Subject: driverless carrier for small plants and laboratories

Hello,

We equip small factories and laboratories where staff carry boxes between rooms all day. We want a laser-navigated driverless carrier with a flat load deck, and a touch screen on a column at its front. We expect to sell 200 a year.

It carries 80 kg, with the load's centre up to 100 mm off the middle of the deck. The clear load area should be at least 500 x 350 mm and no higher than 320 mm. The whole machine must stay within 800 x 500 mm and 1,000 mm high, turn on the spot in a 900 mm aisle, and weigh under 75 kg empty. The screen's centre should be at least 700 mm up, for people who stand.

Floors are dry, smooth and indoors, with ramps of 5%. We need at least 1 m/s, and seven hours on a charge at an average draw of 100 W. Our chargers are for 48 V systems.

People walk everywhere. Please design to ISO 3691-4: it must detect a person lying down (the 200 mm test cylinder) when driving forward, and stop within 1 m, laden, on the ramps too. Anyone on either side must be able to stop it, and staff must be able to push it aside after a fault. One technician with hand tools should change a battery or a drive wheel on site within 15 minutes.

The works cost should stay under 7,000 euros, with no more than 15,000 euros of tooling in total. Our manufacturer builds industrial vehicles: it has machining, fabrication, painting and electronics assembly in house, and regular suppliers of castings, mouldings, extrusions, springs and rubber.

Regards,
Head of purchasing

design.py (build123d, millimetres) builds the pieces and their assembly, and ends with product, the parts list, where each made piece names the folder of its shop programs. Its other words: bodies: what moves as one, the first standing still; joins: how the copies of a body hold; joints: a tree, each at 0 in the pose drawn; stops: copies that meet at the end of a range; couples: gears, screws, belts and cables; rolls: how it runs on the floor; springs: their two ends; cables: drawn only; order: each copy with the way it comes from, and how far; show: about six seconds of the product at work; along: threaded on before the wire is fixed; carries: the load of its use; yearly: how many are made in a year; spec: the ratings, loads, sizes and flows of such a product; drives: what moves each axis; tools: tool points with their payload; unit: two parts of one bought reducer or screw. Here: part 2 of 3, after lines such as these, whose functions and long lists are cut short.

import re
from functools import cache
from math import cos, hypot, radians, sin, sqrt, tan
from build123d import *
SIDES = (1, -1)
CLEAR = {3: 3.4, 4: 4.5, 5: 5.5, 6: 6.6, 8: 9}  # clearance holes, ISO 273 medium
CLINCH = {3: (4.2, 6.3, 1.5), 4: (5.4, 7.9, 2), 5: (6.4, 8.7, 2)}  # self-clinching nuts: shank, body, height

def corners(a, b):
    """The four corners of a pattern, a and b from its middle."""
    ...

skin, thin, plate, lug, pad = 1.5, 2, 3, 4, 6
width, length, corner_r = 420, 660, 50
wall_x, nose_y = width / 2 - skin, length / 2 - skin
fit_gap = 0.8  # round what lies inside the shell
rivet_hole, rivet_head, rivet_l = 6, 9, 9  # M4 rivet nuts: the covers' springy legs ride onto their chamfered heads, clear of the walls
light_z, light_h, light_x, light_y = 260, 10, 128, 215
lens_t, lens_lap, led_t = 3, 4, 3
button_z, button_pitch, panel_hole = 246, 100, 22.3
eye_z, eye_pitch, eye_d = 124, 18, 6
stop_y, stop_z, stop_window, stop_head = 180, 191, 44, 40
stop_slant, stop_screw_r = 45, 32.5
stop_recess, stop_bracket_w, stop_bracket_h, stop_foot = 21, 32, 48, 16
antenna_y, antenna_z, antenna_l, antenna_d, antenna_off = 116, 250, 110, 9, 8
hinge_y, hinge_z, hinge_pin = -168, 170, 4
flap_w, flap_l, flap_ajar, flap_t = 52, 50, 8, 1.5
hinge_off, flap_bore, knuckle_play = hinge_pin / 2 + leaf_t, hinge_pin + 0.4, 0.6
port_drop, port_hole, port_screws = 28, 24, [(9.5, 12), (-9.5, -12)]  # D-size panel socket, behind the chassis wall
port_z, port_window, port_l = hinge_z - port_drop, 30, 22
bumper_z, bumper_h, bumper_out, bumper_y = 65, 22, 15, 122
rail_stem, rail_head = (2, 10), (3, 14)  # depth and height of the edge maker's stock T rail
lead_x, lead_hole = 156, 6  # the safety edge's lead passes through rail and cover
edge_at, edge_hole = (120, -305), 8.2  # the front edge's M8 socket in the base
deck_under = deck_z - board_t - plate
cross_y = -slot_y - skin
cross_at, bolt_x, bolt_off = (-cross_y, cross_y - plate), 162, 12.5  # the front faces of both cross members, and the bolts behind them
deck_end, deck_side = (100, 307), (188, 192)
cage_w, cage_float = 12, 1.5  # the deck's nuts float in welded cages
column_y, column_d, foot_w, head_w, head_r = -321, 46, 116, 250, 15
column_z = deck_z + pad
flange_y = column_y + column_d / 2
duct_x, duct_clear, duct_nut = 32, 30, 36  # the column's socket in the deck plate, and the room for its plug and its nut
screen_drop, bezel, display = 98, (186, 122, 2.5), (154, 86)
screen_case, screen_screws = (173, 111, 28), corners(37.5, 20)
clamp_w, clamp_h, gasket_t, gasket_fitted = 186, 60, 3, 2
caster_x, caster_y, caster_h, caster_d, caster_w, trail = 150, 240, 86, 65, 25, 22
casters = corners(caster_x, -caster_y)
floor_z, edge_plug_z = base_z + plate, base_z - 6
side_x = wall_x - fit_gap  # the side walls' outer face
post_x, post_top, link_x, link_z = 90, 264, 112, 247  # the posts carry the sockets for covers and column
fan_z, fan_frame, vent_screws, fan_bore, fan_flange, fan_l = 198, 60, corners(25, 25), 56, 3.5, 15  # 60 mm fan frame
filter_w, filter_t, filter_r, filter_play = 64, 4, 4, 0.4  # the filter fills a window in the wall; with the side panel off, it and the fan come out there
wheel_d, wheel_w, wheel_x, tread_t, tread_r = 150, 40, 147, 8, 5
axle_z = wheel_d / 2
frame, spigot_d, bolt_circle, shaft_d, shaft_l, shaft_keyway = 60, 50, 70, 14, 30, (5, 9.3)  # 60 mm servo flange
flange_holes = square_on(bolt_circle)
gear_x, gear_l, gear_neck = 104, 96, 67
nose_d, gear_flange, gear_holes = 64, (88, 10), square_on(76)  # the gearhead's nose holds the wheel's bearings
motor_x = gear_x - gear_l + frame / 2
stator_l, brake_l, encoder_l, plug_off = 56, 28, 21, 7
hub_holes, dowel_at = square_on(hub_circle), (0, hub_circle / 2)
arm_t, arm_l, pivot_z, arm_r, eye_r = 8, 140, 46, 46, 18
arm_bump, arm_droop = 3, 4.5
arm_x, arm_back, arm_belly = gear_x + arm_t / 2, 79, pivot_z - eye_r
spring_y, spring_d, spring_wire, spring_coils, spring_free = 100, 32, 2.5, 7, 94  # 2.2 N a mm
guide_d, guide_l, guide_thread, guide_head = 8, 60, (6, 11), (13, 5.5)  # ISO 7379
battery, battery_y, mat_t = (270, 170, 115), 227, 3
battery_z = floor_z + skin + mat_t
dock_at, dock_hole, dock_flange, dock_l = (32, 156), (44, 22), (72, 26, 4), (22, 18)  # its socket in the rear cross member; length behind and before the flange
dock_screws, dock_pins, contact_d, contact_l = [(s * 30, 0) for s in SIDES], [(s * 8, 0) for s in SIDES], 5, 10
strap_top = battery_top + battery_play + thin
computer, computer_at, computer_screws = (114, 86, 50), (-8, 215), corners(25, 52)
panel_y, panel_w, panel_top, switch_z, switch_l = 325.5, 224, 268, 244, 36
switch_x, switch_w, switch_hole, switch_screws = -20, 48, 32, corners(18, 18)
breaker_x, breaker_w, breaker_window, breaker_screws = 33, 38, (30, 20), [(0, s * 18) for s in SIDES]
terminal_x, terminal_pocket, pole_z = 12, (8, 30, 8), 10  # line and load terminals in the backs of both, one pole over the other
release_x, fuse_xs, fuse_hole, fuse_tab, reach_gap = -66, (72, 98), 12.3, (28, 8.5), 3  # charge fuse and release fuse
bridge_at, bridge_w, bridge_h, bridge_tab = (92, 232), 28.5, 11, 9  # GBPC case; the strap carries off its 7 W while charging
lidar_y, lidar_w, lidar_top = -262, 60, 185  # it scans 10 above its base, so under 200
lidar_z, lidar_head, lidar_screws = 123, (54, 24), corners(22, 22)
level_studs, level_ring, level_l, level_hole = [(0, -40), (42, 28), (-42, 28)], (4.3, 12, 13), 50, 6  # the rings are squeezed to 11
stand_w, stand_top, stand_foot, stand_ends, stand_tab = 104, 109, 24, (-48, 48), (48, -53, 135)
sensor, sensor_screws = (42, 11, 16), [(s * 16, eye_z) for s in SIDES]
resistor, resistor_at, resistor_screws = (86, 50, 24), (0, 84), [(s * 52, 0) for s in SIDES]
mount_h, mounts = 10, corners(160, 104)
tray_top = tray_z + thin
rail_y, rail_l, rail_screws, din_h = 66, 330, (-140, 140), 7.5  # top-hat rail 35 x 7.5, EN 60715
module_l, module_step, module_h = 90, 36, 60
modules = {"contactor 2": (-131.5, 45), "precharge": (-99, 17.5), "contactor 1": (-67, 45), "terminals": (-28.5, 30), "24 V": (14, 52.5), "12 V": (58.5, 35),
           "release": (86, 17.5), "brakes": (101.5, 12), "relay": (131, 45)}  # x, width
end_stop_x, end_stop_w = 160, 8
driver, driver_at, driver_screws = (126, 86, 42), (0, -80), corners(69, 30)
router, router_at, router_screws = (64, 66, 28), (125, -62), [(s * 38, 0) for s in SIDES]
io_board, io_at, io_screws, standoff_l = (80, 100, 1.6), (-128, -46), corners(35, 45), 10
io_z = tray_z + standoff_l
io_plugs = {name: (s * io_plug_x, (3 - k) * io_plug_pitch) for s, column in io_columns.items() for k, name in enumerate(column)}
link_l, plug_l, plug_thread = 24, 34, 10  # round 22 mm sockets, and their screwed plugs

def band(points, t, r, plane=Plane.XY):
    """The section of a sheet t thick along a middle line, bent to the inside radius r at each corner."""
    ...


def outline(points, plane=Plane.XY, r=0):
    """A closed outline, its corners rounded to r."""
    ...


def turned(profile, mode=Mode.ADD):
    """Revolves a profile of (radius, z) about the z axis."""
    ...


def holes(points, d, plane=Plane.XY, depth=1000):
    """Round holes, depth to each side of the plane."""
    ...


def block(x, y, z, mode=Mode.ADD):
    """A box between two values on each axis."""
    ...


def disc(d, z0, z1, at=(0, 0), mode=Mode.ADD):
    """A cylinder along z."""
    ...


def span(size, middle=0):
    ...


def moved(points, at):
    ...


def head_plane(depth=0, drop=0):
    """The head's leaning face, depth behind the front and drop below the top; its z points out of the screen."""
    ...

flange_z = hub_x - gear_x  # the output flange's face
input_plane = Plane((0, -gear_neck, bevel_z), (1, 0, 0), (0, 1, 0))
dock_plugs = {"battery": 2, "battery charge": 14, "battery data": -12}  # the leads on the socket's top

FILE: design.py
def make_battery():
    """Its grip faces the door; the contacts in its front face meet the socket as it slides home."""
    x, z = dock_at[0], dock_at[1] - battery_z
    with BuildPart() as pack:
        with BuildSketch():
            RectangleRounded(*battery[:2], 6)
        extrude(amount=battery[2])
        chamfer(pack.edges().filter_by(Plane.XY), 3)
        block(span(dock_hole[0] - 3, x), (-battery[1], cross_at[1] + dock_l[1] + 1 - battery_y), span(dock_hole[1] - 3, z), Mode.SUBTRACT)
        holes(moved(dock_pins, (x, z)), contact_d, Plane.XZ.offset(battery_y - cross_at[1] - dock_l[1]), contact_l + 2)
        block(span(100), (battery[1] / 2 - 20, battery[1]), (35, 60), Mode.SUBTRACT)
        block(span(100), (battery[1] / 2 - 20, battery[1] / 2 - 5), (35, 72), Mode.SUBTRACT)
    return pack.part


def make_battery_socket():
    """Its flange bears on z = 0; the tapered nose floats, and finds the battery's contacts."""
    (w, h, t), (behind, nose) = dock_flange, dock_l
    with BuildPart() as socket:
        block(span(dock_hole[0] - 4), span(dock_hole[1] - 4), (0, nose))
        chamfer(socket.edges().group_by(Axis.Z)[-1], 4)
        block(span(w), span(h), (-t, 0))
        block(span(dock_hole[0]), span(dock_hole[1]), (-behind, 0))
        holes(dock_screws, 4)
        holes(dock_pins, contact_d, Plane.XY.offset(nose), nose)
    return socket.part


@cache
def make_battery_contact():
    """One pole's pin in the battery socket; the smaller charge and data pins are not drawn."""
    with BuildPart() as pin:
        disc(contact_d, 0, dock_l[1] + contact_l)
        chamfer(pin.edges().sort_by(Axis.Z)[-1], 1)
    return pin.part


def flanged_box(size, screws, fins=0):
    """An electronic unit on a 2 mm foot plate that reaches out to its screws."""
    w, d, h = size
    reach = [max(side, 2 * max(abs(p[k]) for p in screws) + 12) for k, side in enumerate((w, d))]
    block(span(reach[0]), span(reach[1]), (0, 2))
    block(span(w), span(d), (0, h))
    holes(screws, CLEAR[4])
    for k in range(fins):
        block(span(w / fins / 2, (k + 0.5) * w / fins - w / 2), span(d), (h - 7, h), Mode.SUBTRACT)


def plugs(size, row):
    """Keyed plugs in their sockets on a unit's +y face: name: (x, z)."""
    for x, z in row.values():
        block(span(11, x), (size[1] / 2, size[1] / 2 + 5), span(11, z))


computer_plugs = {"pc lidar": (-45, 24), "pc 12 V": (-30, 38), "pc CAN": (-15, 24), "pc audio": (0, 38), "pc battery": (15, 24), "pc router": (30, 38), "pc service": (45, 24)}
driver_plugs = {"motor +": (motor_x - plug_off, 24), "encoder +": (motor_x + plug_off, 24), "motor -": (-motor_x - plug_off, 24), "encoder -": (plug_off - motor_x, 24),
                "driver 48 V": (0, 24), "driver CAN": (-57, 24), "driver resistor": (57, 24), "driver stop": (13, 24)}
router_plugs = {"router 12 V": (-26, 17), "router pc": (-13, 17), "router screen": (0, 17), "router aerial -": (13, 17), "router aerial +": (26, 17)}
resistor_plugs = {"resistor": (30, 10)}


def make_computer():
    with BuildPart() as unit:
        flanged_box(computer, computer_screws, 14)
        plugs(computer, computer_plugs)
    return unit.part


def make_driver():
    with BuildPart() as unit:
        flanged_box(driver, driver_screws, 16)
        plugs(driver, driver_plugs)
    return unit.part


def make_router():
    with BuildPart() as unit:
        flanged_box(router, router_screws)
        plugs(router, router_plugs)
    return unit.part


def make_resistor():
    with BuildPart() as unit:
        flanged_box(resistor, resistor_screws, 6)
        plugs(resistor, resistor_plugs)
    return unit.part


def make_din_rail():
    side = [(13, 0.5), (13, din_h - 0.5), (17.5, din_h - 0.5)]
    with BuildPart() as rail:
        extrude(band([(-y, z) for y, z in side[::-1]] + side, 1, 0.5, Plane.YZ), rail_l / 2, both=True)
        holes([(x, 0) for x in rail_screws], CLEAR[4])
    return rail.part


@cache
def make_module(w, long=module_l, high=module_h):
    """A unit that clips on the top-hat rail, whose top is z = 0; its terminals open upward on both shoulders."""
    nose = long / 4
    half = [(17.6, 0), (17.6, -1.05), (16.9, -1.05), (17.6, -4), (long / 2, -4), (long / 2, module_step), (nose, module_step), (nose, high)]
    with BuildPart() as unit:
        extrude(outline(half + [(-y, z) for y, z in half[::-1]], Plane.YZ), w / 2, both=True)
        if w > end_stop_w:
            block(span(w - 8), span(2 * nose - 12), (high - 1, high), Mode.SUBTRACT)
    return unit.part


def make_lidar_base():
    with BuildPart() as lidar:
        with BuildSketch():
            RectangleRounded(lidar_w, lidar_w, 3)
        extrude(amount=lidar_top - lidar_z)
        holes(lidar_screws, 3, depth=7)
        for s in SIDES:
            block(span(14, s * 12), (lidar_w / 2, lidar_w / 2 + 8), (13, 27))
    return lidar.part


def make_lidar_head():
    d, h = lidar_head
    with BuildPart() as head:
        turned([(0, 0), (d / 2, 0), (d / 2 - 3, h - 2), (d / 2 - 5, h), (0, h)])
    return head.part


def make_range_sensor():
    """Its back is z = 0; an emitter and a receiver look along z."""
    w, deep, h = sensor
    with BuildPart() as unit:
        block(span(w), span(h), (0, deep - 2))
        for s in SIDES:
            disc(eye_d + 2, 0, deep + 1, (s * eye_pitch / 2, 0))
        holes([(x, 0) for x, _ in sensor_screws], 3, depth=7)
    return unit.part


def make_screen():
    """The bezel bears on z = 0."""
    with BuildPart() as screen:
        with BuildSketch():
            RectangleRounded(*bezel[:2], 4)
        extrude(amount=bezel[2])
        block(span(screen_case[0]), span(screen_case[1]), (-screen_case[2], 0))
        block(span(display[0]), span(display[1]), (1, bezel[2]), Mode.SUBTRACT)
        holes(screen_screws, 4, Plane.XY.offset(-screen_case[2]), 10)
        block(span(20, duct_x), (-screen_case[1] / 2 + 12, -screen_case[1] / 2), (-screen_case[2], -screen_case[2] / 2), Mode.SUBTRACT)
    return screen.part


def make_screen_glass():
    with BuildPart() as glass:
        block(span(display[0]), span(display[1]), (1, bezel[2] - 0.3))
    return glass.part


@cache
def make_button():
    """22 mm anti-vandal push button; the rim bears on z = 0."""
    with BuildPart() as button:
        turned([(0, -3), (8, -3), (8, 2.5), (11, 2.5), (12.5, 1), (12.5, 0), (11, 0), (11, -16), (9, -16), (9, -34), (0, -34)])
    return button.part


@cache
def make_button_cap():
    with BuildPart() as cap:
        turned([(0, -3), (7.95, -3), (7.95, 2.5), (7, 3.2), (0, 3.2)])
    return cap.part


@cache
def make_stop_body():
    with BuildPart() as body:
        turned([(0, 14), (13, 14), (15, 8), (15, 0), (11, 0), (11, -14), (10.5, -14), (10.5, -28), (0, -28)])
    return body.part


@cache
def make_stop_head():
    r = stop_head / 2
    with BuildPart() as head:
        with BuildSketch(Plane.XZ):
            with BuildLine():
                Polyline((0, 35), (0, 14), (11, 14), (11, 20), (r, 22), (r, 29))
                ThreePointArc((r, 29), (r / 2, 33.6), (0, 35))
            make_face()
        revolve(axis=Axis.Z)
    return head.part


def switch_body(w):
    """It bears on z = 0; the wires enter two pockets in its back."""
    across, high, deep = terminal_pocket
    block(span(w), span(switch_w), (-switch_l, 0))
    for s in SIDES:
        block(span(across, s * terminal_x), span(high), (-switch_l, deep - switch_l), Mode.SUBTRACT)


def make_main_switch():
    with BuildPart() as switch:
        switch_body(switch_w)
        holes(switch_screws, 4, depth=10)
    return switch.part


def make_breaker():
    """It bears on z = 0, with its low rocker through the panel."""
    w, h = breaker_window
    with BuildPart() as breaker:
        switch_body(breaker_w)
        extrude(outline([(1 - h / 2, 0), (h / 2 - 1, 0), (h / 2 - 1, 12), (0, 8), (1 - h / 2, 7)], Plane.YZ), w / 2 - 1, both=True)
        holes(breaker_screws, 4, depth=10)
    return breaker.part


def make_diode_bridge():
    """Its insulated base is z = 0; four 6.3 mm tabs take flag terminals."""
    with BuildPart() as bridge:
        with BuildSketch():
            RectangleRounded(bridge_w, bridge_w, 2)
        extrude(amount=bridge_h)
        for x, y in corners(bridge_tab, bridge_tab):
            block(span(0.8, x), span(6.3, y), (bridge_h, 2 * bridge_h))
        holes([(0, 0)], CLEAR[5])
    return bridge.part


@cache
def make_fuse_holder():
    """Its collar bears on z = 0; the cap takes a 6.3 x 32 fuse. Its side tab, which is bent out after fitting, is not drawn."""
    with BuildPart() as holder:
        turned([(0, 13), (6, 13), (7, 12), (7, 2), (8, 2), (8, 0), (6, 0), (6, -12), (5.5, -12), (5.5, -switch_l), (0, -switch_l)])
    return holder.part


@cache
def make_link_socket():
    """Its flange bears on z = 0, low enough for the slot floor to lift past it."""
    with BuildPart() as socket:
        turned([(0, -plug_thread - 2), (8, -plug_thread - 2), (8, 1.5), (13, 1.5), (13, 0), (11, 0), (11, -14), (10, -14), (10, -link_l), (0, -link_l)])
    return socket.part


@cache
def make_link_plug():
    """Its coupling ring bears on z = 0."""
    with BuildPart() as plug:
        turned([(0, -plug_thread), (7.5, -plug_thread), (8, 0.5 - plug_thread), (8, 0), (12, 0), (12, 14), (10.5, 15), (10.5, plug_l), (0, plug_l)])
    return plug.part


def make_edge_socket():
    """Its collar bears on z = 0, and its M8 thread takes the nut and then the plug."""
    with BuildPart() as socket:
        turned([(0, 10), (4, 10), (4, 4), (6, 4), (6, 0), (4, 0), (4, -16), (0, -16)])
    return socket.part


def make_edge_plug():
    """An angled plug, z = 0 at its mouth; the lead leaves along x."""
    with BuildPart() as plug:
        disc(12, bumper_z - edge_plug_z - 5, 0)
        with Locations((6, 0, bumper_z - edge_plug_z)):
            Cylinder(4, 12, rotation=(0, 90, 0))
        disc(8, -7, 0, mode=Mode.SUBTRACT)
    return plug.part


def make_switch_knob():
    """A low knob, so that the safety edge meets a wall first."""
    with BuildPart() as knob:
        disc(switch_hole - 2, 0, 6)
        block(span(8), span(switch_hole - 4), (6, 15))
    return knob.part


@cache
def make_socket(pins):
    """A D-size panel socket; its flange bears on z = 0, and its mouth stands in the wall."""
    with BuildPart() as socket:
        with BuildSketch():
            RectangleRounded(26, 31, 3)
        extrude(amount=-2)
        disc(port_hole - 0.6, 0, plate)
        disc(21, -port_l, 0)
        holes(port_screws, CLEAR[3])
        if pins:
            disc(19, -12, plate, mode=Mode.SUBTRACT)
            disc(16, -12, 2)
            with Locations((0, 0, -3)), PolarLocations(4.5, pins):
                Cylinder(1.3, 12, mode=Mode.SUBTRACT)
        else:
            block(span(12), span(9), (-13, plate), Mode.SUBTRACT)
    return socket.part


@cache
def make_antenna():
    """Screw-mounted, with its whip folded along +x; it bears on z = 0."""
    with BuildPart() as antenna:
        disc(6, -9, 0)
        disc(antenna_d + 1, 0, antenna_off + antenna_d / 2 + 0.5)
        with Locations((antenna_l / 2, 0, antenna_off)):
            Cylinder(antenna_d / 2, antenna_l, rotation=(0, 90, 0))
        fillet(antenna.edges().sort_by(Axis.X)[-1], 3)
    return antenna.part


def vent_frame(t, w=fan_frame):
    with BuildSketch() as square:
        RectangleRounded(w, w, filter_r)
    extrude(square.sketch, t)
    holes(vent_screws, CLEAR[4])


def make_speaker():
    with BuildPart() as speaker:
        vent_frame(fan_flange)
        turned([(0, 0), (28, 0), (28, plate), (16, 12), (16, 22), (0, 22)])
        turned([(0, 0), (26, 0), (9, 9), (0, 7)], Mode.SUBTRACT)
    return speaker.part


def make_fan():
    with BuildPart() as fan:
        vent_frame(fan_l)
        holes([(0, 0)], fan_bore)
        disc(26, 2, fan_l)
        with Locations((0, 0, fan_l - 1)):
            Box(fan_frame - 2, 4, 2)
            Box(4, fan_frame - 2, 2)
        with Locations((0, 0, 7)), PolarLocations(19, 7):
            Box(14, 12, 1.2, rotation=(40, 0, 0))
    return fan.part


def make_fan_filter():
    """The frame and its grid, whose outer face is z = 0; the fleece in it is not drawn."""
    with BuildPart() as screen:
        vent_frame(filter_t, filter_w)
        with Locations(Plane.XY.reverse()), Locations(*vent_screws):
            CounterSinkHole(CLEAR[4] / 2, 2.24 * 4 / 2, counter_sink_angle=90)  # ISO 10642
        holes([(0, 0)], fan_bore)
        with Locations(*[(0, 8 * k, 1) for k in range(-3, 4)]):
            Box(2 * vent_screws[0][0] - 8, 1.2, 2)
        with Locations(*[(8 * k, 0, 1) for k in range(-2, 3)]):
            Box(1.2, fan_frame - 2, 2)
    return screen.part


@cache
def make_mount():
    """A rubber bobbin: an M4 stud below and an M4 thread above."""
    with BuildPart() as mount:
        disc(15, 0, mount_h)
        disc(4, -6, 0)
        disc(4, mount_h - 5, mount_h, mode=Mode.SUBTRACT)
    return mount.part


def hexagon(across, z0, z1, mode=Mode.ADD):
    with BuildSketch(Plane.XY.offset(z0)) as flats:
        RegularPolygon(across / 2, 6, major_radius=False)
    extrude(flats.sketch, z1 - z0, mode=mode)


@cache
def make_screw(kind, d, long):
    """ISO 7380 "button", ISO 4762 "cap" and ISO 10642 "flat"."""
    r = d / 2
    tip = [(0, -long), (r - 0.4, -long), (r, 0.4 - long)]
    with BuildPart() as screw:
        if kind == "button":
            head, h = {3: 5.7, 4: 7.6, 5: 9.5, 6: 10.5, 8: 14}[d] / 2, 0.55 * d
            with BuildSketch(Plane.XZ):
                with BuildLine():
                    Polyline((0.42 * d, h), (0, h), *tip, (r, 0), (head, 0), (head, 0.15 * h))
                    RadiusArc((head, 0.15 * h), (0.42 * d, h), -1.1 * head)
                make_face()
            revolve(axis=Axis.Z)
        elif kind == "cap":
            head, h = {5: 8.5, 6: 10}[d] / 2, d
            turned([*tip, (r, 0), (head, 0), (head, h - 0.5), (head - 0.5, h), (0, h)])
        else:
            head, h = 1.12 * d, 0
            turned([*tip, (r, r - head), (head, 0), (0, 0)])
        hexagon({3: 2, 4: 2.5, 5: 3, 6: 4, 8: 5}[d] + (kind == "cap"), h - 0.4 * d, h, Mode.SUBTRACT)
    return screw.part


@cache
def make_guide_bolt():
    """A shoulder screw; its shoulder bears on z = 0."""
    r, (thread_d, long), (head, h) = guide_d / 2, guide_thread, guide_head
    t, top = thread_d / 2, guide_l + h
    with BuildPart() as bolt:
        turned([(0, -long), (t - 0.5, -long), (t, 0.5 - long), (t, 0), (r, 0), (r, guide_l), (head / 2, guide_l), (head / 2, top - 0.5), (head / 2 - 0.5, top), (0, top)])
        hexagon(4, top - 3.3, top, Mode.SUBTRACT)
    return bolt.part


@cache
def make_nut(d, across, h):
    with BuildPart() as nut:
        hexagon(across, 0, h)
        holes([(0, 0)], d)
    return nut.part


@cache
def make_clinch_nut(d):
    shank, body, h = CLINCH[d]
    with BuildPart() as nut:
        disc(body, 0, h)
        disc(shank, -0.9, 0)
        holes([(0, 0)], d)
    return nut.part


@cache
def make_rivet_nut():
    """Its head bears on z = 0; the fold that it makes behind the sheet is not drawn."""
    r, head = rivet_hole / 2, rivet_head / 2
    with BuildPart() as nut:
        turned([(2, -rivet_l), (r, -rivet_l), (r, 0), (head, 0), (head - 1, fit_gap), (2, fit_gap)])
    return nut.part


@cache
def make_cage_nut(d):
    """A square nut with its cage, drawn as one, which is welded on z = 0."""
    with BuildPart() as nut:
        block(span(cage_w), span(cage_w), (0, d + 1))
        holes([(0, 0)], d)
    return nut.part


@cache
def make_level_sleeve():
    """A long nut with a hexagon socket in its top."""
    with BuildPart() as nut:
        hexagon(7, 0, level_l)
        disc(4, 0, 12, mode=Mode.SUBTRACT)
        hexagon(3, level_l - 4, level_l, Mode.SUBTRACT)
    return nut.part


@cache
def make_pin(d, long):
    """Dowels and clinch studs."""
    with BuildPart() as pin:
        disc(d, 0, long)
    return pin.part


# ---------------------------------------------------------------- places

UP, DOWN, AHEAD, BACK = (0, 0, 1), (0, 0, -1), (0, -1, 0), (0, 1, 0)


def stand(x, y, z):
    return Location((x, y, z))


def hang(x, y, z):
    """Upside down."""
    return Location((x, y, z), (180, 0, 0))


def on_side(s, x, y, z, way=1):
    """On a side wall: z of the piece points outward (inward if way is -1), its y up."""
    return Plane((s * x, y, z), (0, s * way, 0), (s * way, 0, 0)).location


def on_end(x, y, z, way):
    """On a cross wall: z of the piece points along y by way, its y up."""
    return Plane((x, y, z), (-way, 0, 0), (0, way, 0)).location


def axial(s, x, y=0, z=axle_z, way=1):
    """On the drive of side s: z of the piece runs outward, its y rearward."""
    return Plane((s * x, y, z), (0, 0, -s * way), (s * way, 0, 0)).location


def on_pivot(s, x, way=1):
    return axial(s, x, -arm_l, pivot_z, way)


def on_spring(z):
    """On the axes of both springs."""
    return [stand(s * arm_x, spring_y, z) for s in SIDES]


def on_panel(x, depth=0):
    """On the switch panel, depth behind its face."""
    return on_end(x, panel_y - depth, switch_z, 1)


def on_motor(s):
    return on_end(s * motor_x, -gear_neck, axle_z, 1)


def on_hinge(s):
    """x of the piece points outward."""
    return Location((s * (width / 2 + hinge_off), hinge_y, hinge_z), (0, 0, 90 - 90 * s))


def on_head(depth):
    return column * head_plane(depth, screen_drop).location


def at_corners(z, turn=0):
    """A corner piece that is the same above and below, at the front left, front right, rear left and rear right."""
    return [Location((0, 0, z), angles) * Rot(turn, 0, 0) for angles in ((0, 0, 0), (0, 180, 0), (180, 0, 0), (0, 0, 180))]


column = stand(0, column_y, column_z)
ends = [Rot(0, 0, 0), Rot(0, 0, 180)]
buttons = [on_end(k * button_pitch, -length / 2, button_z, -1) for k in (-1, 0, 1)] + [on_panel(release_x)]
stops = [on_side(s, wall_x - stop_recess + thin, stop_y, stop_z) for s in SIDES]
stop_brackets = [on_side(s, wall_x, stop_y, stop_z, -1) * Rot(0, 0, s * (90 - stop_slant)) for s in SIDES]
sockets = [on_side(s, side_x - plate, hinge_y, port_z) for s in SIDES]
antennas = [Plane((s * width / 2, antenna_y, antenna_z), BACK, (s, 0, 0)).location for s in SIDES]
speaker_at, fan_at = on_side(1, side_x - plate, 0, fan_z, -1), on_side(-1, side_x, 0, fan_z, -1)
link_places = {name: (i * link_x, j * cross_y, link_z) for name, i, j in (("front", -1, -1), ("column", 1, -1), ("rear +", 1, 1), ("rear -", -1, 1))}
foot_z = deck_under + plate
links = [on_end(x, y, z, 1 if y > 0 else -1) for x, y, z in link_places.values()] + [stand(duct_x, flange_y, foot_z)]
dock = on_end(dock_at[0], cross_at[1], dock_at[1], 1)
din_z = tray_top + din_h
sensor_y = lidar_y + stand_tab[1]
studs = moved(level_studs, (0, lidar_y))
quarters = [(1, -1), (-1, -1), (1, 1), (-1, 1)]
ledge_nuts = [(i * x, j * y) for i, j in quarters for x, y in (deck_end, deck_side)]


# ---------------------------------------------------------------- harness

LEFT, RIGHT = (1, 0, 0), (-1, 0, 0)
screen_out, screen_in = tuple(head_plane().z_dir), tuple(-head_plane().z_dir)
POWER, SERVO_LEAD, DATA, CONTROL, SAFETY = "#b02a20 rubber", "#e87414 rubber", "#2f6fb5 rubber", "#8a8d90 rubber", "#e2bd12 rubber"


def terminal(module, x, row):
    """A screw terminal on a rail module's shoulder; rows 1 and 2 lie behind its nose, -1 and -2 in front."""
    return (modules[module][0] + x, rail_y + (16 if row > 0 else -16) + 12 * row, din_z + module_step), UP


def sockets_of(row, size, at, z, way=1):
    """way is -1 for a unit that stands turned about z."""
    return {name: ((at[0] + way * x, at[1] + way * (size[1] / 2 + 5), z + up), (0, way, 0)) for name, (x, up) in row.items()}


def link(name, side, x, z):
    """Where a lead leaves the back of a harness socket or its plug, x and z from their middle."""
    at = link_places[name]
    way = (1 if at[1] > 0 else -1) * (1 if side == "plug" else -1)
    return (at[0] + x, at[1] + way * (plug_l + 1.5 if side == "plug" else link_l), at[2] + z), (0, way, 0)


def behind_panel(x, z, depth=switch_l):
    return (x, panel_y - depth, switch_z + z), AHEAD


def on_terminal(x, z):
    """In a terminal pocket of the breaker or the main switch."""
    return behind_panel(x, z, thin + switch_l - terminal_pocket[2])


# Each end of a cable: its place, and the way in which the cable leaves it
ports = {
    **sockets_of(computer_plugs, computer, computer_at, strap_top, -1), **sockets_of(resistor_plugs, resistor, resistor_at, floor_z, -1),
    **sockets_of(driver_plugs, driver, driver_at, tray_top), **sockets_of(router_plugs, router, router_at, tray_top),
    **{name: ((dock_at[0] + x, cross_at[1] - 14, dock_at[1] + dock_hole[1] / 2), UP) for name, x in dock_plugs.items()},
    **{f"io {name}": ((io_at[0] + x, io_at[1] + y, io_z + io_board[2] + 4), UP) for name, (x, y) in io_plugs.items()},
    **{name: ((k * button_pitch, 34 - length / 2, button_z), BACK) for k, name in zip((-1, 0, 1), ("red", "blue", "green"))},
    **{f"light {k}": ((i * (wall_x - lens_t - led_t), j * (light_y + 9), light_z), (-i, 0, 0)) for k, (i, j) in enumerate(quarters, 1)},
    **{f"lidar {name}": ((s * 12, lidar_y + lidar_w / 2 + 8, lidar_z + 20), BACK) for name, s in (("data", -1), ("safety", 1))},
    **{f"bumper {name}": ((s * lead_x, -s * (length / 2 + rail_stem[0] + rail_head[0] + 0.1), bumper_z), (0, s, 0)) for name, s in (("front", 1), ("rear", -1))},
    **{f"screen {name}": (tuple((column * head_plane(column_d / 2 - gasket_fitted, screen_drop + screen_case[1] / 2 - 12).location * Pos(duct_x + s * 4, 0)).position), tuple(-head_plane().y_dir))
       for name, s in (("data", 1), ("24 V", -1))},
    **{f"foot {side} {name}": ((duct_x + s * 4, flange_y, foot_z + z), way) for side, z, way in (("socket", -link_l, DOWN), ("plug", plug_l + 1.5, UP)) for name, s in (("data", 1), ("24 V", -1))},
    "breaker in": on_terminal(breaker_x + terminal_x, 0), **{f"breaker out {sign}": on_terminal(breaker_x - terminal_x, s * pole_z) for s, sign in zip(SIDES, "+-")},
    "switch out": on_terminal(switch_x - terminal_x, 0), **{f"switch in {sign}": on_terminal(switch_x + terminal_x, s * pole_z) for s, sign in zip(SIDES, "+-")},
    "charge fuse in": behind_panel(fuse_xs[0], -fuse_tab[1], fuse_tab[0]), "charge fuse out": behind_panel(fuse_xs[0], 0),
    "release fuse in": behind_panel(fuse_xs[1], 0), "release fuse out": ((fuse_xs[1], panel_y - 18, switch_z - 5.5), DOWN),
    **{f"bridge {tab}": ((bridge_at[0] + i * bridge_tab, bridge_at[1] + j * (bridge_tab + 3), strap_top + bridge_h + 7.5), (0, j, 0)) for tab, i, j in (("-", -1, -1), ("~", -1, 1), ("+", 1, 1))},
    "release in": behind_panel(release_x + 4, -4, 34), "release out": behind_panel(release_x - 4, -4, 34), "release stop": behind_panel(release_x, 4, 34),
    "edge plug": ((edge_at[0] + 12, edge_at[1], bumper_z), LEFT), "edge socket": ((*edge_at, floor_z + 10), UP),
    "range": ((-sensor[0] / 2, sensor_y - 4, eye_z), RIGHT), "charge switch": ((plate + port_l - side_x, hinge_y, port_z + 7), LEFT),
    "speaker": ((side_x - plate - 22, 0, fan_z), RIGHT), "fan": ((filter_t + 8 - side_x, 0, fan_z + fan_frame / 2), UP),
}
for s, sign in zip(SIDES, "+-"):
    ports |= {f"stop {sign}": ((s * (wall_x - stop_recess + thin - 28), stop_y, stop_z), (-s, 0, 0)), f"aerial {sign}": ((s * (width / 2 - 9), antenna_y, antenna_z), (-s, 0, 0)),
              f"socket {sign}": ((s * (side_x - plate - port_l), hinge_y, port_z), (-s, 0, 0)),
              f"servo {sign}": ((s * motor_x - plug_off, -gear_neck - 38, axle_z + frame / 2 + 15), UP),
              f"servo brake {sign}": ((s * motor_x + plug_off, -gear_neck - stator_l - 4, axle_z + frame / 2 + 5), BACK),
              f"servo encoder {sign}": ((s * motor_x + plug_off, -gear_neck - stator_l - brake_l - 1, axle_z + frame / 2 + 13), BACK)}


def lead(d, finish, start, runs, end, body="frame"):
    """A cable of diameter d. runs: where each straight run but the last ends, as "z240 x-60"; a bare axis runs until it is level with the far end.
    Corners are bent to 3.2 d. The first run and its bend move with that body."""
    (first, leaves), (last, enters) = (ports.get(p, p) for p in (start, end))
    points = [Vector(first)]
    for run in runs.split():
        at = dict(zip("xyz", points[-1]))
        for axis, value in re.findall(r"([xyz])([-0-9]*)", run):
            at[axis] = float(value or last["xyz".index(axis)])
        points.append(Vector(*at.values()))
    points.append(Vector(last))
    ways = [(b - a).normalized() for a, b in zip(points, points[1:])]
    through = [(points[0], Vector(leaves))]
    for p, a, b in zip(points[1:], ways, ways[1:]):
        reach = 3.2 * d * tan(radians(a.get_angle(b)) / 2)
        through += [(p - a * reach, a), (p + b * reach, b)]
    through.append((points[-1], -Vector(enters)))
    return {"d": d, "finish": finish, "through": [[body if k < 3 else "frame", [round(v, 2) for v in p], [round(v, 4) for v in way]] for k, (p, way) in enumerate(through)]}

# Supply rails
#   There is no mains on board, and nothing over 58 V: the charger stands apart.
#   48 V, 16 A: battery socket - breaker - main switch - terminals; from there both contactors in series to the driver (2 x 2.5 mm2), and both converters (2 x 1.5 mm2).
#     Contactor 1 closes first and fills the driver's capacitors through the precharge resistor (1.6 A); contactor 2 bridges that half a second later.
#   24 V, 2.5 A: converter 24 - IO board (1 A: driver's logic, screen, lights, fan, 5 V) and safety relay (1.2 A: itself, lidar, contactor coils, brakes).
#   12 V, 2.5 A: converter 12 - computer (1.5 A) and router (0.3 A).   5 V, 1 A (range sensor, amplifier) and 3.3 V: made on the IO board.
#   Charging, 58 V, 8 A: charge socket - diode bridge (from its - tab to one ~ tab) - 10 A charge fuse - the charge input of the battery's protection board (2 x 1.5 mm2).
#     That diode blocks the battery, so the socket's poles are dead without the charger. Minus runs on unbroken past the bridge and the fuses.
#   Brake release, 24 V, 0.6 A: the bridge's + tab - 1.6 A release fuse - release button - release converter - brake terminals. The bridge feeds it through a diode from the battery,
#     and through two others from the socket. It passes no breaker, switch or controller, and with a flat or missing battery it runs from the charger,
#     or from a pack of 20 to 36 V in the socket: that is under the battery's 40 V cut-off, so no current passes between the two.
# Loads and inputs
#   Left and right motor (5 A rated, 15 A peak): driver outputs, through "servo +" and "servo -" (4 x 0.75 mm2). Their encoders: driver inputs, through "servo encoder".
#   Left and right brake (24 V, 0.3 A, applied by springs): brake terminals, through "servo brake". They are fed through the driver's brake contact (in "driver stop")
#     and two delayed contacts of the safety relay in series, so the brakes close 0.8 s after any trip, whatever the driver does.
#   Latching circuit of the relay: both stop buttons and the charge socket's switch (two NC channels each, pulse-tested, so a broken lead or a worn contact stops the carrier),
#     both safety edges and the release button's NC contact. The driver slows at once at 2.5 m/s2 (SS1), with no more than the 8 N m that a wheel grips with: laden, 1.6 m/s2 and 0.45 m.
#     After 0.8 s its torque, the brakes and both contactors are cut. Only the blue button, which is wired to the relay, resets it: pulling the charger's plug starts nothing.
#   Self-resetting circuit: the lidar's field outputs alone. The same stop, but the contactors stay in, and the carrier goes on two seconds after the way is clear.
#     The driver's safe speed outputs choose the field: 1.2 m at full speed, none when backing at a creep.
#   Red and green button, range sensor, lights, lamps and fan: IO board, which only reads the relay's state. Speaker: the IO board's amplifier, from the computer's line output.
#   Lidar, router and service socket: computer, Ethernet. Screen: router. Battery: RS-485.
# Covers, deck and column are wired on the bench, each to its own plugs. The deck's two leads lie in a loop on the slot roof, so that it lifts enough to reach their plug.
#   The column's have 110 of slack, so that their plug hangs out of its foot and is screwed into the deck's socket before the column is set down.
# The harness is tied to tray and cross members; its ties and the units' own plugs are not drawn
cables = [
    # 48 V
    lead(7, POWER, "battery", "z180 x56z213 z244 y260 x45y280", "breaker in"),
    *[lead(4, POWER, f"breaker out {sign}", "y266 x", f"switch in {sign}") for sign in "+-"],  # one ferruled core of 2.5 mm2 for each pole
    lead(7, POWER, "switch out", "y264 x-80 y220 x-70y190 y x", terminal("terminals", 8, 2)),
    lead(7, POWER, terminal("terminals", 0, -2), "z241 x", terminal("contactor 1", -10, -2)),
    lead(7, POWER, terminal("contactor 1", -8, 1), "z245 x", terminal("contactor 2", -12, 1)),
    lead(7, POWER, terminal("contactor 2", -12, -1), "z244 x y-8 z", "driver 48 V"),
    lead(3, POWER, terminal("precharge", 0, 2), "z229 x", terminal("contactor 2", 12, 2)),
    lead(3, POWER, terminal("precharge", 0, -1), "z229 x", terminal("contactor 2", 12, -1)),
    lead(6, POWER, terminal("terminals", 8, 1), "z238 x", terminal("24 V", 6, 1)),
    lead(6, POWER, terminal("24 V", -4, -1), "z238 x", terminal("12 V", -6, -1)),
    lead(6, POWER, "socket -", "x-96 y48 x-84y76 y116 x-4 z244 x72 y180 xzy205", "bridge -"),
    lead(6, POWER, "bridge ~", "y255 xzy282", "charge fuse in"),
    lead(6, POWER, "battery charge", "z178 x64z208 z y262 x72y280", "charge fuse out"),
    lead(6, POWER, "bridge +", "y255 xzy278", "release fuse in"),
    lead(5, POWER, "driver resistor", "y-8 x-68 z140 y37 z x", "resistor"),  # it drops behind the right gearhead's swing
    # 24 V and 12 V
    lead(4, POWER, terminal("24 V", -18, -2), "z236 x-32 y x", "io 24 V"),
    lead(4, POWER, terminal("24 V", 18, -2), "z242 x", terminal("relay", -18, -2)),
    lead(4, POWER, "io screen", "z220 y-36 x z", link("column", "socket", -4, 0)),
    lead(4, POWER, terminal("12 V", -10, 2), "z x", "pc 12 V"),
    lead(3, POWER, terminal("12 V", 10, -2), "z230 y1 z x", "router 12 V"),
    # Drives and brakes
    lead(7, SERVO_LEAD, "servo +", "z146 y-8 z", "motor +", "left arm"),
    lead(7, SERVO_LEAD, "servo -", "z146 y-8 z", "motor -", "right arm"),
    lead(5, DATA, "servo encoder +", "y-118 z151 y-10 z", "encoder +", "left arm"),
    lead(5, DATA, "servo encoder -", "y-118 z151 y-10 z", "encoder -", "right arm"),
    lead(3, SERVO_LEAD, "servo brake +", "y-96 z138 y1 z230 x y", terminal("brakes", 0, -2), "left arm"),
    lead(3, SERVO_LEAD, "servo brake -", "y-96 z138 y1 z232 x54 y x", terminal("brakes", 0, -1), "right arm"),
    lead(3, SAFETY, terminal("relay", -9, 1), "z229 x", terminal("brakes", 0, 1)),
    lead(3, POWER, "release fuse out", "z226 y277 x-44 xz", "release in"),
    lead(4, POWER, "release out", "y276 z268 y x60 z232 x", terminal("release", 0, 2)),
    lead(3, POWER, terminal("release", 0, 1), "z229 xy", terminal("brakes", 0, 2)),
    lead(3, SAFETY, "release stop", "y272 z268 x72 y z242 x", terminal("relay", 0, 2)),
    # Stop circuit
    lead(3, SAFETY, terminal("relay", -9, 2), "z230 y132 x y", terminal("contactor 1", 14, 2)),
    lead(3, SAFETY, terminal("relay", -18, 2), "z236 x68 y84 x-32 y x", terminal("contactor 2", 0, 2)),
    lead(5, SAFETY, terminal("relay", -9, -2), "z236 y-8 x z", "driver stop"),
    lead(4, SAFETY, terminal("relay", 9, 2), "z y132 x168 y100 x", link("rear +", "socket", 4, 0)),
    lead(4, SAFETY, terminal("relay", 0, 1), "z x100 y68 x74 y100 x", link("rear -", "socket", 4, 0)),
    lead(3, SAFETY, terminal("relay", -9, -1), "z y0 x", link("front", "socket", 4, 0)),
    lead(3, SAFETY, terminal("relay", 18, -2), "z230 y0 z188 x80 z146 x y", "edge socket"),
    lead(5, SAFETY, terminal("relay", 0, -2), "z236 y-8 z184 x74 z x108 y-200 x", "lidar safety"),
    lead(4, SAFETY, terminal("relay", 9, -2), "z233 x166 z207 y6 x158y-10 y-28 x-80 y-2 z x-106 y", "charge switch"),
    lead(3, SAFETY, terminal("relay", -18, -1), "z242 y z216 x", "io relay"),
    # Data and sound
    lead(4, DATA, "io CAN driver", "z228 x y-8 z", "driver CAN"),
    lead(3, DATA, "io CAN pc", "z216 x-72 z264 y136 x z", "pc CAN"),
    lead(4, DATA, "pc lidar", "y124 x0 z y96 x-76 y70 x-88y42 y-192 x", "lidar data"),
    lead(4, DATA, "pc router", "y16 z x", "router pc"),
    lead(4, DATA, "router screen", "y-11 x152 z x", link("column", "socket", 4, 0)),
    lead(4, DATA, "pc service", "y128 x-4 z x84 y76 x116y44 y", "socket +"),  # it passes inboard of the left guide bolt, which rises with the arm
    lead(3, DATA, "pc battery", "y152 z268 x40 y z192 x", "battery data"),
    lead(3, CONTROL, "pc audio", "y z226 x", "io audio"),
    lead(3, CONTROL, "io speaker", "z218 y-20 x168 z y", "speaker"),
    lead(3, CONTROL, "router aerial +", "y-4 z x172 y", "aerial +"),
    lead(3, CONTROL, "router aerial -", "y-11 z230 y40 z x-168 y", "aerial -"),
    # Buttons, lights, range sensor and fan
    lead(5, CONTROL, "io front", "z212 x-152 z x", link("front", "socket", -4, 0)),
    lead(3, CONTROL, "io light 3", "z200 x-132 z220 x z268 y96 z", link("rear +", "socket", -4, 0)),
    lead(3, CONTROL, "io light 4", "z204 x z268 y100 z", link("rear -", "socket", -4, 0)),
    lead(3, CONTROL, "io range", "z200 x-132 y-8 x-80 z148 x-100 y z", "range"),
    lead(3, CONTROL, "io fan", "z200 x-175 z252 y48 x y", "fan"),  # its loop lets the fan come out, to be unplugged
    # Front cover
    lead(3, CONTROL, "red", "y-220 z268 x-132 z x", link("front", "plug", 0, -5)),
    lead(3, SAFETY, "blue", "y-272 z224 x z", link("front", "plug", 5, -2)),
    lead(3, CONTROL, "green", "y-276 z226 x z", link("front", "plug", 3, 4)),
    lead(3, CONTROL, "light 1", "x84 z230 x z", link("front", "plug", -3, 4)),
    lead(3, CONTROL, "light 2", "x-168 z224 y-204 z x", link("front", "plug", -5, -2)),
    lead(3, SAFETY, "bumper front", "y", "edge plug"),
    # Rear cover
    lead(4, SAFETY, "stop +", "x148 z y208 x", link("rear +", "plug", 0, -4)),
    lead(4, SAFETY, "stop -", "x-148 z y208 x", link("rear -", "plug", 3, -4)),
    lead(3, CONTROL, "light 3", "x132 z230 x z", link("rear +", "plug", 0, 4)),
    lead(3, CONTROL, "light 4", "x-180 z230 x z", link("rear -", "plug", 0, 4)),
    lead(3, SAFETY, "bumper rear", "y316 x-184 z y184 x", link("rear -", "plug", -4, -2)),
    # Deck
    lead(4, POWER, link("column", "plug", -4, 0), "y-196 z221 x180 y-232 x y", "foot socket 24 V"),
    lead(4, DATA, link("column", "plug", 4, 0), "y-188 z221 x188 y-240 x y", "foot socket data"),
    # Column
    lead(4, POWER, "foot plug 24 V", "z560 x-40 z618 x z678", "screen 24 V"),
    lead(4, DATA, "foot plug data", "z568 x-32 z610 x z678", "screen data"),
]


# ---------------------------------------------------------------- the product

def n(name, first, last=None):
    """Copies first to last of a piece; with one number, the first so many."""
    return [f"{name}-{k}" for k in (range(first, last + 1) if last else range(1, first + 1))]


def made(name, material, finish, **more):
    return {name: {"folder": name.lower().replace(" ", "_").replace("/", ""), "material": material, "finish": finish, **more}}


def bought(name, what, finish=None, material=None, grams=None, **more):
    return {name: {k: v for k, v in dict(bought=what, finish=finish, material=material, grams=grams, **more).items() if v}}


def thread(male, d, pitch, start, end):
    return {"male": male, "d": d, "pitch": pitch, "from": list(start), "to": list(end)}


def tapped(d, points, z0, z1):
    return [thread(False, d, {3: 0.5, 4: 0.7, 5: 0.8, 6: 1}[d], (x, y, z0), (x, y, z1)) for x, y in points]


def put(copies, way=UP, travel=60, **more):
    return {"put": [copies] if isinstance(copies, str) else copies, "from": list(way), "travel": travel, **more}


def group(name, *steps):
    return {"group": name, "steps": list(steps)}


WHITE, BLACK, ZINC, ALU = "#f2f1ee paint", "black paint", "zinc steel", "aluminium"
DC01, S235, AL5052, AL6061 = "steel DC01", "mild steel S235", "aluminium 5052-H32", "aluminium 6061-T6"
SERVO = "brushless servo motor 48 V 200 W 3000 rpm, 60 mm frame, with 24 V spring-applied brake 0.64 N m and 4096-line encoder"
GEARHEAD = "right-angle planetary wheel gearbox 20:1 for a 60 mm motor, ISO 9409-1-40 flange on tapered roller bearings for 2000 N, sealed and greased for life"
CASTER = "plate swivel castor 65 mm, 86 high, polyurethane tread, double ball race, 100 kg"
LIDAR = "laser scanner 270 degrees, 25 m, 24 V 4 W, Ethernet, protective field outputs and field set inputs"
SCREEN = "7 inch touch screen 1024 x 600, 24 V 6 W, Ethernet"
BUTTON = "22 mm stainless push button 60 V DC 2 A, two contacts, with 24 V lamp"
STOP = "22 mm emergency stop button, 40 mm head, two NC contacts 24 V 3 A"
SWITCH = "rotary main switch, two poles, 60 V DC 32 A"
DOCK = "floating blind-mate battery socket, 60 V 40 A, with charge and data contacts"
LINK = "22 mm round connector, 12 poles, 60 V 3 A, keyed and coded"
EDGE_LINK = "M8 connector, 3 poles, 60 V 3 A, keyed"
button_thread = [thread(True, 22, 1, (0, 0, 0), (0, 0, -14))]

pieces = {
    **made("Front cover", DC01, WHITE), **made("Front rim", DC01, WHITE), **made("Rear cover", DC01, WHITE), **made("Side panel", DC01, WHITE),
    **made("Slot floor", DC01, WHITE), **made("Slot roof", DC01, WHITE), **made("Ledge", S235, WHITE), **made("Stop bracket", DC01, WHITE),
    **made("Floor rest", S235, WHITE), **made("Battery door", DC01, WHITE), **made("Door foam", "foam", "dark grey foam"), **made("Screen gasket", "foam", "dark grey foam"),
    **made("Lens", "acrylic", "#ffeaa6 plastic"), **made("Bumper rail", "aluminium 6063-T6", ALU),
    **made("Port leaf", DC01, WHITE), **made("Flap", DC01, WHITE),
    **made("Deck plate", S235, WHITE), **made("Deck board", "phenolic laminate", "#3b3938 plastic"), **made("Deck rib", S235, WHITE), **made("Column pad", S235, WHITE),
    **made("Column front", DC01, WHITE), **made("Column back", DC01, WHITE), **made("Column band", DC01, WHITE), **made("Column flange", S235, WHITE),
    **made("Hatch", DC01, WHITE), **made("Screen clamp", DC01, ZINC),
    **made("Base", S235, BLACK), **made("Cross member", S235, BLACK), **made("Beam", S235, BLACK), **made("Caster pad", S235, BLACK), **made("Pivot fork", S235, BLACK),
    **made("Fan bracket", DC01, BLACK), **made("Motor guard", DC01, BLACK), **made("Battery cradle", DC01, ZINC), **made("Battery strap", AL5052, ALU),
    **made("Battery mat", "PET", "black plastic"),
    **made("Lidar stand", AL5052, ALU), **made("Lidar plate", AL5052, ALU), **made("Tray", AL5052, ALU), **made("IO board", "FR4", "green"),
    **made("Swing arm", S235, BLACK), **made("Pivot boss", S235, BLACK), **made("Pivot pin", "steel C45", "steel"),
    **made("Spring cup", "free-cutting steel 11SMnPb30", ZINC), **made("Spring seat", "acetal (POM)", "black plastic"), **made("Spring", "spring steel", ZINC),
    **made("Wheel hub", AL6061, BLACK), **made("Tread", "TPU", "#17365c rubber"),

    **bought("Servo stator", SERVO, BLACK, "steel", 620), **bought("Servo rotor", SERVO, "steel", "steel", 280),
    **bought("Servo brake", SERVO, BLACK, "steel", 340), **bought("Servo encoder", SERVO, "black plastic", "PA6", 60),
    **bought("Gearhead case", GEARHEAD, ALU, "steel", 1900,
             threads=tapped(5, gear_holes, 0, -gear_flange[1]) + [thread(False, 5, 0.8, input_plane.from_local_coords(p), input_plane.from_local_coords((*p, 10))) for p in flange_holes]),
    **bought("Gearhead output", GEARHEAD, "steel", "steel", 560, threads=tapped(6, hub_holes, flange_z, flange_z - 12)), **bought("Gearhead input", GEARHEAD, "steel", "steel", 140),
    **bought("Pivot bush", "flanged sintered bronze bush 12 x 14 x 15", "bronze", "sintered bronze", 7), **bought("Pin clip", "DIN6799 9"),
    **bought("Buffer", "push-in rubber buffer 20 x 10, for an 8 hole in 3 mm", "black rubber", "rubber", 4),
    **bought("Guide bolt", "shoulder screw ISO 7379, 8 x 60, M6", "blackened steel", "steel", 31, threads=[thread(True, guide_thread[0], 1, (0, 0, 0), (0, 0, -guide_thread[1]))]),
    **bought("Rebound washer", "large washer ISO 7094, 9 x 28 x 3", ZINC, "steel", 13), **bought("Rebound ring", "rubber buffer ring 28 x 7.6 x 5", "black rubber", "rubber", 3.5),
    **bought("Caster plate", CASTER, ZINC, "steel", 220), **bought("Caster fork", CASTER, ZINC, "steel", 150), **bought("Caster wheel", CASTER, "dark grey rubber", "TPU", 110),
    **bought("Battery", "LiFePO4 battery pack 48 V 20 Ah with protection board (BMS), thermistor, RS-485 and docking contacts", "#24508f plastic", "ABS", 9000),
    **bought("Battery socket", DOCK, "black plastic", "PBT-GF30", 40, threads=tapped(4, dock_screws, 0, -dock_flange[2])), **bought("Battery contact", DOCK, "nickel", "brass", 5),
    **bought("Breaker", "panel circuit breaker (fuse), two poles, 60 V DC 16 A, motor delay", "black plastic", "PA6", 130, threads=tapped(4, breaker_screws, 0, -10)),
    **bought("Charge fuse", "panel fuse holder with 10 A fuse 60 V DC", "black plastic", "PA6", 14, threads=[thread(True, 12, 1, (0, 0, 0), (0, 0, -12))]),
    **bought("Release fuse", "panel fuse holder with 1.6 A slow fuse 60 V DC", "black plastic", "PA6", 14, threads=[thread(True, 12, 1, (0, 0, 0), (0, 0, -12))]),
    **bought("Diode bridge", "bridge rectifier GBPC2502, four diodes 200 V 25 A", "black plastic", "aluminium", 18),
    **bought("Fuse nut", "panel nut M12 x 1", "nickel", "brass", 2, threads=[thread(False, 12, 1, (0, 0, 0), (0, 0, 3))]),
    **bought("Terminals", "DIN rail distribution terminal block, two poles, 48 V 40 A", "grey plastic", "PA6", 80),
    **bought("Contactor", "DIN rail contactor 60 V DC 32 A, 24 V coil with diode, mirror contact", "dark grey plastic", "PA6", 280),
    **bought("Precharge resistor", "DIN rail pulse resistor 33 ohm 10 W with thermal fuse", "light grey plastic", "PA6", 50),
    **bought("Release converter", "DIN rail DC/DC converter 18-75 V to 24 V 0.63 A 15 W", "#39424d plastic", "PC", 70),
    **bought("Brake terminals", "DIN rail diode terminal, two feeds and two coils with suppressors, 24 V 1 A", "grey plastic", "PA6", 25),
    **bought("Converter 24", "DIN rail DC/DC converter 48 V to 24 V 2.5 A 60 W", "#39424d plastic", "PC", 220),
    **bought("Converter 12", "DIN rail DC/DC converter 48 V to 12 V 2.5 A 30 W", "#39424d plastic", "PC", 130),
    **bought("Safety relay", "DIN rail safety relay 24 V 3 W, configurable: a latching and a self-resetting circuit, delayed contacts, coded plug-in terminals", "#f2c200 plastic", "PA6", 240),
    **bought("End stop", "DIN rail end stop", "grey plastic", "PA6", 12), **bought("DIN rail", "top-hat rail 35 x 7.5, 330 long", ZINC, "steel", 115),
    **bought("Driver", "two-channel servo driver 48 V, 2 x 10 A rated, 2 x 25 A peak, CAN, 24 V logic supply, safe stop (SS1, STO), safe speed outputs, brake contact", BLACK, "aluminium", 620),
    **bought("Brake resistor", "aluminium-clad braking resistor 10 ohm 100 W", "#c9a23a paint", "aluminium", 200),
    **bought("Computer", "fanless navigation computer with gyroscope, 12 V 18 W", "dark grey paint", "aluminium", 750),
    **bought("Router", "Wi-Fi client with Ethernet switch, 12 V 4 W", "#2d5d8c paint", "aluminium", 200),
    **bought("Lidar base", LIDAR, "black plastic", "aluminium", 210, threads=tapped(3, lidar_screws, 0, 7)), **bought("Lidar head", LIDAR, "#101014 plastic", "PC", 40),
    **bought("Range sensor", "infrared range sensor 5 V 0.4 W", "black plastic", "ABS", 10, threads=tapped(3, [(x, 0) for x, _ in sensor_screws], 0, 7)),
    **bought("Screen", SCREEN, "#15171a plastic", "ABS", 480, threads=tapped(4, screen_screws, -screen_case[2], 10 - screen_case[2])),
    **bought("Screen glass", SCREEN, "#3d5160 plastic", "glass", 60),
    **bought("Button", BUTTON, "stainless steel", "stainless steel", 35, threads=button_thread),
    **bought("Red cap", BUTTON, "#b8322c plastic", "PC", 2), **bought("Blue cap", BUTTON, "#4a66d0 plastic", "PC", 2),
    **bought("Green cap", BUTTON, "#1f9a6c plastic", "PC", 2), **bought("Release cap", BUTTON, "black plastic", "PC", 2),
    **bought("Stop body", STOP, "grey plastic", "PA6", 30, threads=button_thread), **bought("Stop head", STOP, "#d81e1a plastic", "PA6", 15),
    **bought("Panel nut", "panel nut M22 x 1", "nickel", "brass", 4, threads=[thread(False, 22, 1, (0, 0, 0), (0, 0, 3))]),
    **bought("Main switch", SWITCH, "black plastic", "PA6", 120, threads=tapped(4, switch_screws, 0, -10)), **bought("Switch knob", SWITCH, "black plastic", "PA6", 8),
    **bought("Service socket", "D-size RJ45 panel socket", "black plastic", "zinc", 28), **bought("Charge socket", "D-size charge socket 60 V 10 A, two shrouded female poles, and two NC switch contacts 24 V that the plug forces open", "black plastic", "zinc", 30),
    **bought("Harness socket", f"{LINK}: panel socket", "nickel", "zinc", 24, threads=button_thread + [thread(False, 16, 1, (0, 0, 1.5), (0, 0, -plug_thread))]),
    **bought("Harness plug", f"{LINK}: cable plug", "black plastic", "PA6", 22, threads=[thread(True, 16, 1, (0, 0, 0), (0, 0, -plug_thread))]),
    **bought("Edge socket", f"{EDGE_LINK}: panel socket", "nickel", "brass", 6, threads=[thread(True, 8, 1, (0, 0, 0), (0, 0, -16))]),
    **bought("Edge plug", f"{EDGE_LINK}: angled plug", "black plastic", "PA6", 6, threads=[thread(False, 8, 1, (0, 0, 0), (0, 0, -7))]),
    **bought("Edge nut", "panel nut M8 x 1", "nickel", "brass", 1, threads=[thread(False, 8, 1, (0, 0, 0), (0, 0, 3))]),
    **bought("Antenna", "screw-mount Wi-Fi antenna with lead", "white plastic", "ABS", 14, threads=[thread(True, 6, 1, (0, 0, 0), (0, 0, -9))]),
    **bought("Antenna nut", "ISO4035 M6"),
    **bought("Speaker", "loudspeaker 60 mm, 8 ohm 2 W", "black plastic", "steel", 70), **bought("Fan", "fan 60 x 15, 24 V 2 W, with a plug on its frame", "black plastic", "PBT-GF30", 45),
    **bought("Fan filter", "dust filter 64 x 64 for a 60 mm frame, countersunk", "black plastic", "ABS", 7),
    **bought("LED strip", "potted LED strip 24 V 2 W", "#fff3c4 plastic", "PC", 8),
    **bought("Bumper", "safety edge 22 x 15 with switch strip and 8k2 end resistor, made to length", "black rubber", "rubber EPDM", 190),
    **bought("Grommet", "rubber grommet for a 26 hole in 2 mm", "black rubber", "rubber", 2), **bought("Cable entry", "split rubber grommet with cord grip, for a 32 hole in 2 mm", "black rubber", "rubber", 5),
    **bought("Window trim", "rubber grommet strip for 3 mm sheet, 130 long", "black rubber", "rubber", 3), **bought("Edge trim", "self-adhesive rubber grommet strip for 3 mm sheet, 144 long", "black rubber", "rubber", 3),
    **bought("Lead bush", "rubber cable bush 6 x 4", "black rubber", "rubber", 0.3),
    **bought("Tray mount", "vibration mount 15 x 10, M4 stud and M4 insert", "black rubber", "steel", 6, threads=[thread(True, 4, 0.7, (0, 0, 0), (0, 0, -6))] + tapped(4, [(0, 0)], mount_h, mount_h - 5)),
    **bought("Hinge pin", "ISO2338 4x55"), **bought("Level stud", "STUD M4x22"), **bought("Level nut", "ISO10511 M4"), **bought("Standoff", "STANDOFF M3x10"),
    **bought("Level sleeve", "hexagon sleeve nut M4 x 50 with a hexagon socket and locking patch", ZINC, "steel", 14, threads=tapped(4, [(0, 0)], 0, 12)),
    **bought("Level ring", "rubber buffer ring 12 x 4.3 x 13", "black rubber", "rubber", 1.5),
    **bought("Speaker stud", "STUD M4x12"), **bought("Fan screw", "ISO10642 M4x25", ZINC), **bought("Vent nut", "ISO10511 M4"),
    **bought("Computer stud", "STUD M4x12"), **bought("Computer nut", "ISO10511 M4"), **bought("Bridge stud", "STUD M5x20"), **bought("Bridge nut", "ISO7040 M5"),
    **bought("Deck nut", "floating nut M5 in a weld cage", ZINC, "steel", 5, threads=tapped(5, [(0, 0)], 0, 6)),
    **bought("Ledge nut", "floating nut M4 in a weld cage", ZINC, "steel", 4, threads=tapped(4, [(0, 0)], 0, 5)),
    **bought("Wall nut", "flat-head blind rivet nut M4 for 3 mm sheet", ZINC, "steel", 1.5, threads=tapped(4, [(0, 0)], fit_gap, -rivet_l)),
    **bought("Hatch nut", "CLINCH M3"), **bought("Bracket nut", "CLINCH M3"),
    **{name: {"bought": "CLINCH M4"} for name in ("Floor nut", "Guard nut", "Beam nut", "Slot nut", "Door nut", "Tray nut", "Fan nut")},
    # all screws have a patch of thread locker, which is not drawn
    **bought("Caster screw", "ISO4762 M6x10"), **bought("Housing screw", "ISO4762 M5x16"), **bought("Motor screw", "ISO4762 M5x16"), **bought("Wheel bolt", "ISO4762 M6x16"),
    **bought("Cup screw", "ISO7380 M4x20", ZINC), **bought("Battery screw", "ISO7380 M4x8"), **bought("Column screw", "ISO7380 M6x20", ZINC),
    **bought("Deck bolt", "ISO10642 M5x16", ZINC), **bought("Deck screw", "ISO10642 M4x16", ZINC), **bought("Socket screw", "ISO7380 M3x5", ZINC),
    **{name: {"bought": "ISO7380 M3x8"} for name in ("Lidar screw", "Sensor screw")},
    **{name: {"bought": "ISO7380 M3x6", "finish": ZINC} for name in ("Board screw", "Hatch screw", "Bracket screw")},
    **{name: {"bought": "ISO7380 M4x12", "finish": ZINC} for name in ("Cover screw", "Door screw")},
    **{name: {"bought": "ISO7380 M4x10", "finish": ZINC} for name in ("Clamp screw", "Switch screw")},
    **{name: {"bought": "ISO7380 M4x8", "finish": ZINC} for name in ("Slot screw", "Guard screw", "Floor screw", "Dock screw")},
    **{name: {"bought": "ISO7380 M4x6", "finish": ZINC} for name in ("Rail screw", "Unit screw", "Tray screw")},
}

hands = list(zip((1, 2), SIDES, ("left", "right")))
wheels = list(zip((1, 2, 3, 4), casters, ("front left", "rear left", "front right", "rear right")))
module_copies = ["Terminals-1", "Contactor-1", "Contactor-2", "Precharge resistor-1", "Converter 24-1", "Converter 12-1", "Release converter-1", "Brake terminals-1", "Safety relay-1", *n("End stop", 2)]
caps = ["Red cap-1", "Blue cap-1", "Green cap-1", "Release cap-1"]


def own(k, *names, each=1):
    """The copies of these pieces that belong to the k-th side or corner."""
    return [copy for name in names for copy in n(name, (k - 1) * each + 1, k * each)]


bodies = {"frame": ["Base-1"]}
for k, s, hand in hands:
    bodies[f"{hand} arm"] = (own(k, "Swing arm", "Pivot boss", "Spring cup", "Guide bolt", "Rebound washer", "Rebound ring", "Gearhead case", "Servo stator", "Servo brake", "Servo encoder")
                             + own(k, "Pivot bush", "Cup screw", each=2) + own(k, "Housing screw", "Motor screw", each=4))
    bodies[f"{hand} wheel"] = own(k, "Wheel hub", "Tread", "Gearhead output") + own(k, "Wheel bolt", each=4)
    bodies[f"{hand} rotor"] = own(k, "Servo rotor", "Gearhead input")
    bodies[f"{hand} flap"] = own(k, "Flap")
for k, _, where in wheels:
    bodies[f"{where} swivel"], bodies[f"{where} caster"] = own(k, "Caster fork"), own(k, "Caster wheel")

joins = [  # the chassis has MIG fillets; shell and column are TIG welded, and ground flush where they show; nut cages and leaves are spot-welded
    *[[copy, "Base-1", "weld"] for copy in ["Fan bracket-1"] + n("Caster pad", 4) + n("Pivot fork", 2) + n("Cross member", 2) + n("Beam", 2)],
    *[[beam, member, "weld"] for beam in n("Beam", 2) for member in n("Cross member", 2)],
    *[[copy, "Front rim-1", "weld"] for copy in ["Front cover-1", "Slot roof-1", *n("Ledge", 2)]],
    *[[copy, "Front cover-1", "weld"] for copy in ["Floor rest-1", *n("Port leaf", 2)]],
    *[[copy, "Rear cover-1", "weld"] for copy in n("Ledge", 3, 4)],
    *[[copy, f"Ledge-{k}", "weld"] for k in range(1, 5) for copy in own(k, "Ledge nut", each=2)],
    *[[copy, "Deck plate-1", "weld"] for copy in ["Column pad-1", *n("Deck rib", 2)]],
    *[[copy, "Column flange-1", "weld"] for copy in ("Column front-1", "Column band-1", "Column back-1")],
    *[[copy, "Column band-1", "weld"] for copy in ("Column front-1", "Column back-1")],
    *[[f"Lens-{k}", "Front rim-1" if k < 3 else "Rear cover-1", "glue"] for k in range(1, 5)],
    *[[f"LED strip-{k}", f"Lens-{k}", "glue"] for k in range(1, 5)],
    ["Deck board-1", "Deck plate-1", "glue"], ["Battery mat-1", "Battery cradle-1", "glue"], ["Screen gasket-1", "Column front-1", "glue"],
    *[[f"Edge trim-{k}", f"Cross member-{k}", "glue"] for k in (1, 2)],
    *[[copy, "Battery door-1", "glue"] for copy in n("Door foam", 2)],
    *[[copy, "Base-1", "press"] for copy in n("Floor nut", 14) + n("Guard nut", 4) + n("Speaker stud", 4)], *[[copy, "Fan bracket-1", "press"] for copy in n("Fan nut", 4)],
    *[[copy, "Base-1", "crimp"] for copy in n("Wall nut", 18)],
    *[[copy, "Cross member-1", "press"] for copy in n("Slot nut", 3)], *[[copy, "Rear cover-1", "press"] for copy in n("Door nut", 4)],
    *[[copy, "Battery strap-1", "press"] for copy in n("Computer stud", 4) + ["Bridge stud-1"]], *[[copy, "Battery socket-1", "press"] for copy in n("Battery contact", 2)],
    *[[f"Lead bush-{k}", f"Bumper rail-{k}", "press"] for k in (1, 2)],
    *[[copy, "Tray-1", "press"] for copy in n("Tray nut", 8) + n("Standoff", 4)],
    *[[copy, "Column back-1", "press"] for copy in n("Hatch nut", 4)],
    *[[copy, "Lidar stand-1", "press"] for copy in n("Level stud", 3)],
    *[[copy, "DIN rail-1", "snap"] for copy in module_copies],
]
for k, s, hand in hands:
    joins += [[f"Pivot boss-{k}", f"Swing arm-{k}", "weld"], [f"Rebound ring-{k}", f"Guide bolt-{k}", "press"], [f"Tread-{k}", f"Wheel hub-{k}", "overmould"],
              [f"Hinge pin-{k}", f"Port leaf-{k}", "crimp"], [f"Bumper-{k}", f"Bumper rail-{k}", "snap"],
              *[[copy, f"Pivot boss-{k}", "press"] for copy in own(k, "Pivot bush", each=2)],
              *[[copy, f"Cross member-{k}", "weld"] for copy in own(k, "Deck nut", each=2)],
              *[[copy, f"Stop bracket-{k}", "press"] for copy in own(k, "Bracket nut", each=2)],
              *[[copy, f"Beam-{k}", "press"] for copy in own(k, "Beam nut", each=2)]]

flap_open = 180 - flap_ajar
joints, joint_stops = [], []
for k, s, hand in hands:
    joints += [
        {"name": f"{hand} arm", "type": "hinge", "on": "frame", "moves": f"{hand} arm", "at": [s * arm_x, -arm_l, pivot_z], "axis": [1, 0, 0], "range": [-arm_droop, arm_bump]},
        {"name": f"{hand} wheel", "type": "hinge", "on": f"{hand} arm", "moves": f"{hand} wheel", "at": [s * (wheel_x + wheel_w / 2), 0, axle_z], "axis": [1, 0, 0]},
        {"name": f"{hand} rotor", "type": "hinge", "on": f"{hand} arm", "moves": f"{hand} rotor", "at": [s * motor_x, -gear_neck, axle_z], "axis": [0, s, 0]},
        {"name": f"{hand} flap", "type": "hinge", "on": "frame", "moves": f"{hand} flap", "at": [s * (width / 2 + hinge_off), hinge_y, hinge_z], "axis": [0, -s, 0], "range": [0, flap_open], "holds_by": "hand"}]
    joint_stops += [{"joint": f"{hand} arm", "at": arm_bump, "between": own(k, "Swing arm", "Buffer")}, {"joint": f"{hand} arm", "at": -arm_droop, "between": [f"Rebound ring-{k}", "Base-1"]}]
    joint_stops += [{"joint": f"{hand} flap", "at": 0, "between": [f"Flap-{k}", f"Port leaf-{k}"]}, {"joint": f"{hand} flap", "at": flap_open, "between": [f"Flap-{k}", "Front rim-1"]}]
for k, (x, y), where in wheels:
    joints += [{"name": f"{where} swivel", "type": "hinge", "on": "frame", "moves": f"{where} swivel", "at": [x, y, caster_h - 14], "axis": [0, 0, 1]},
               {"name": f"{where} caster", "type": "hinge", "on": f"{where} swivel", "moves": f"{where} caster", "at": [x, y + trail, caster_d / 2], "axis": [1, 0, 0]}]


def caster_steps(k):
    return [put(own(k, "Caster plate", "Caster fork", "Caster wheel"), DOWN), put(own(k, "Caster screw", each=4), DOWN, 110)]
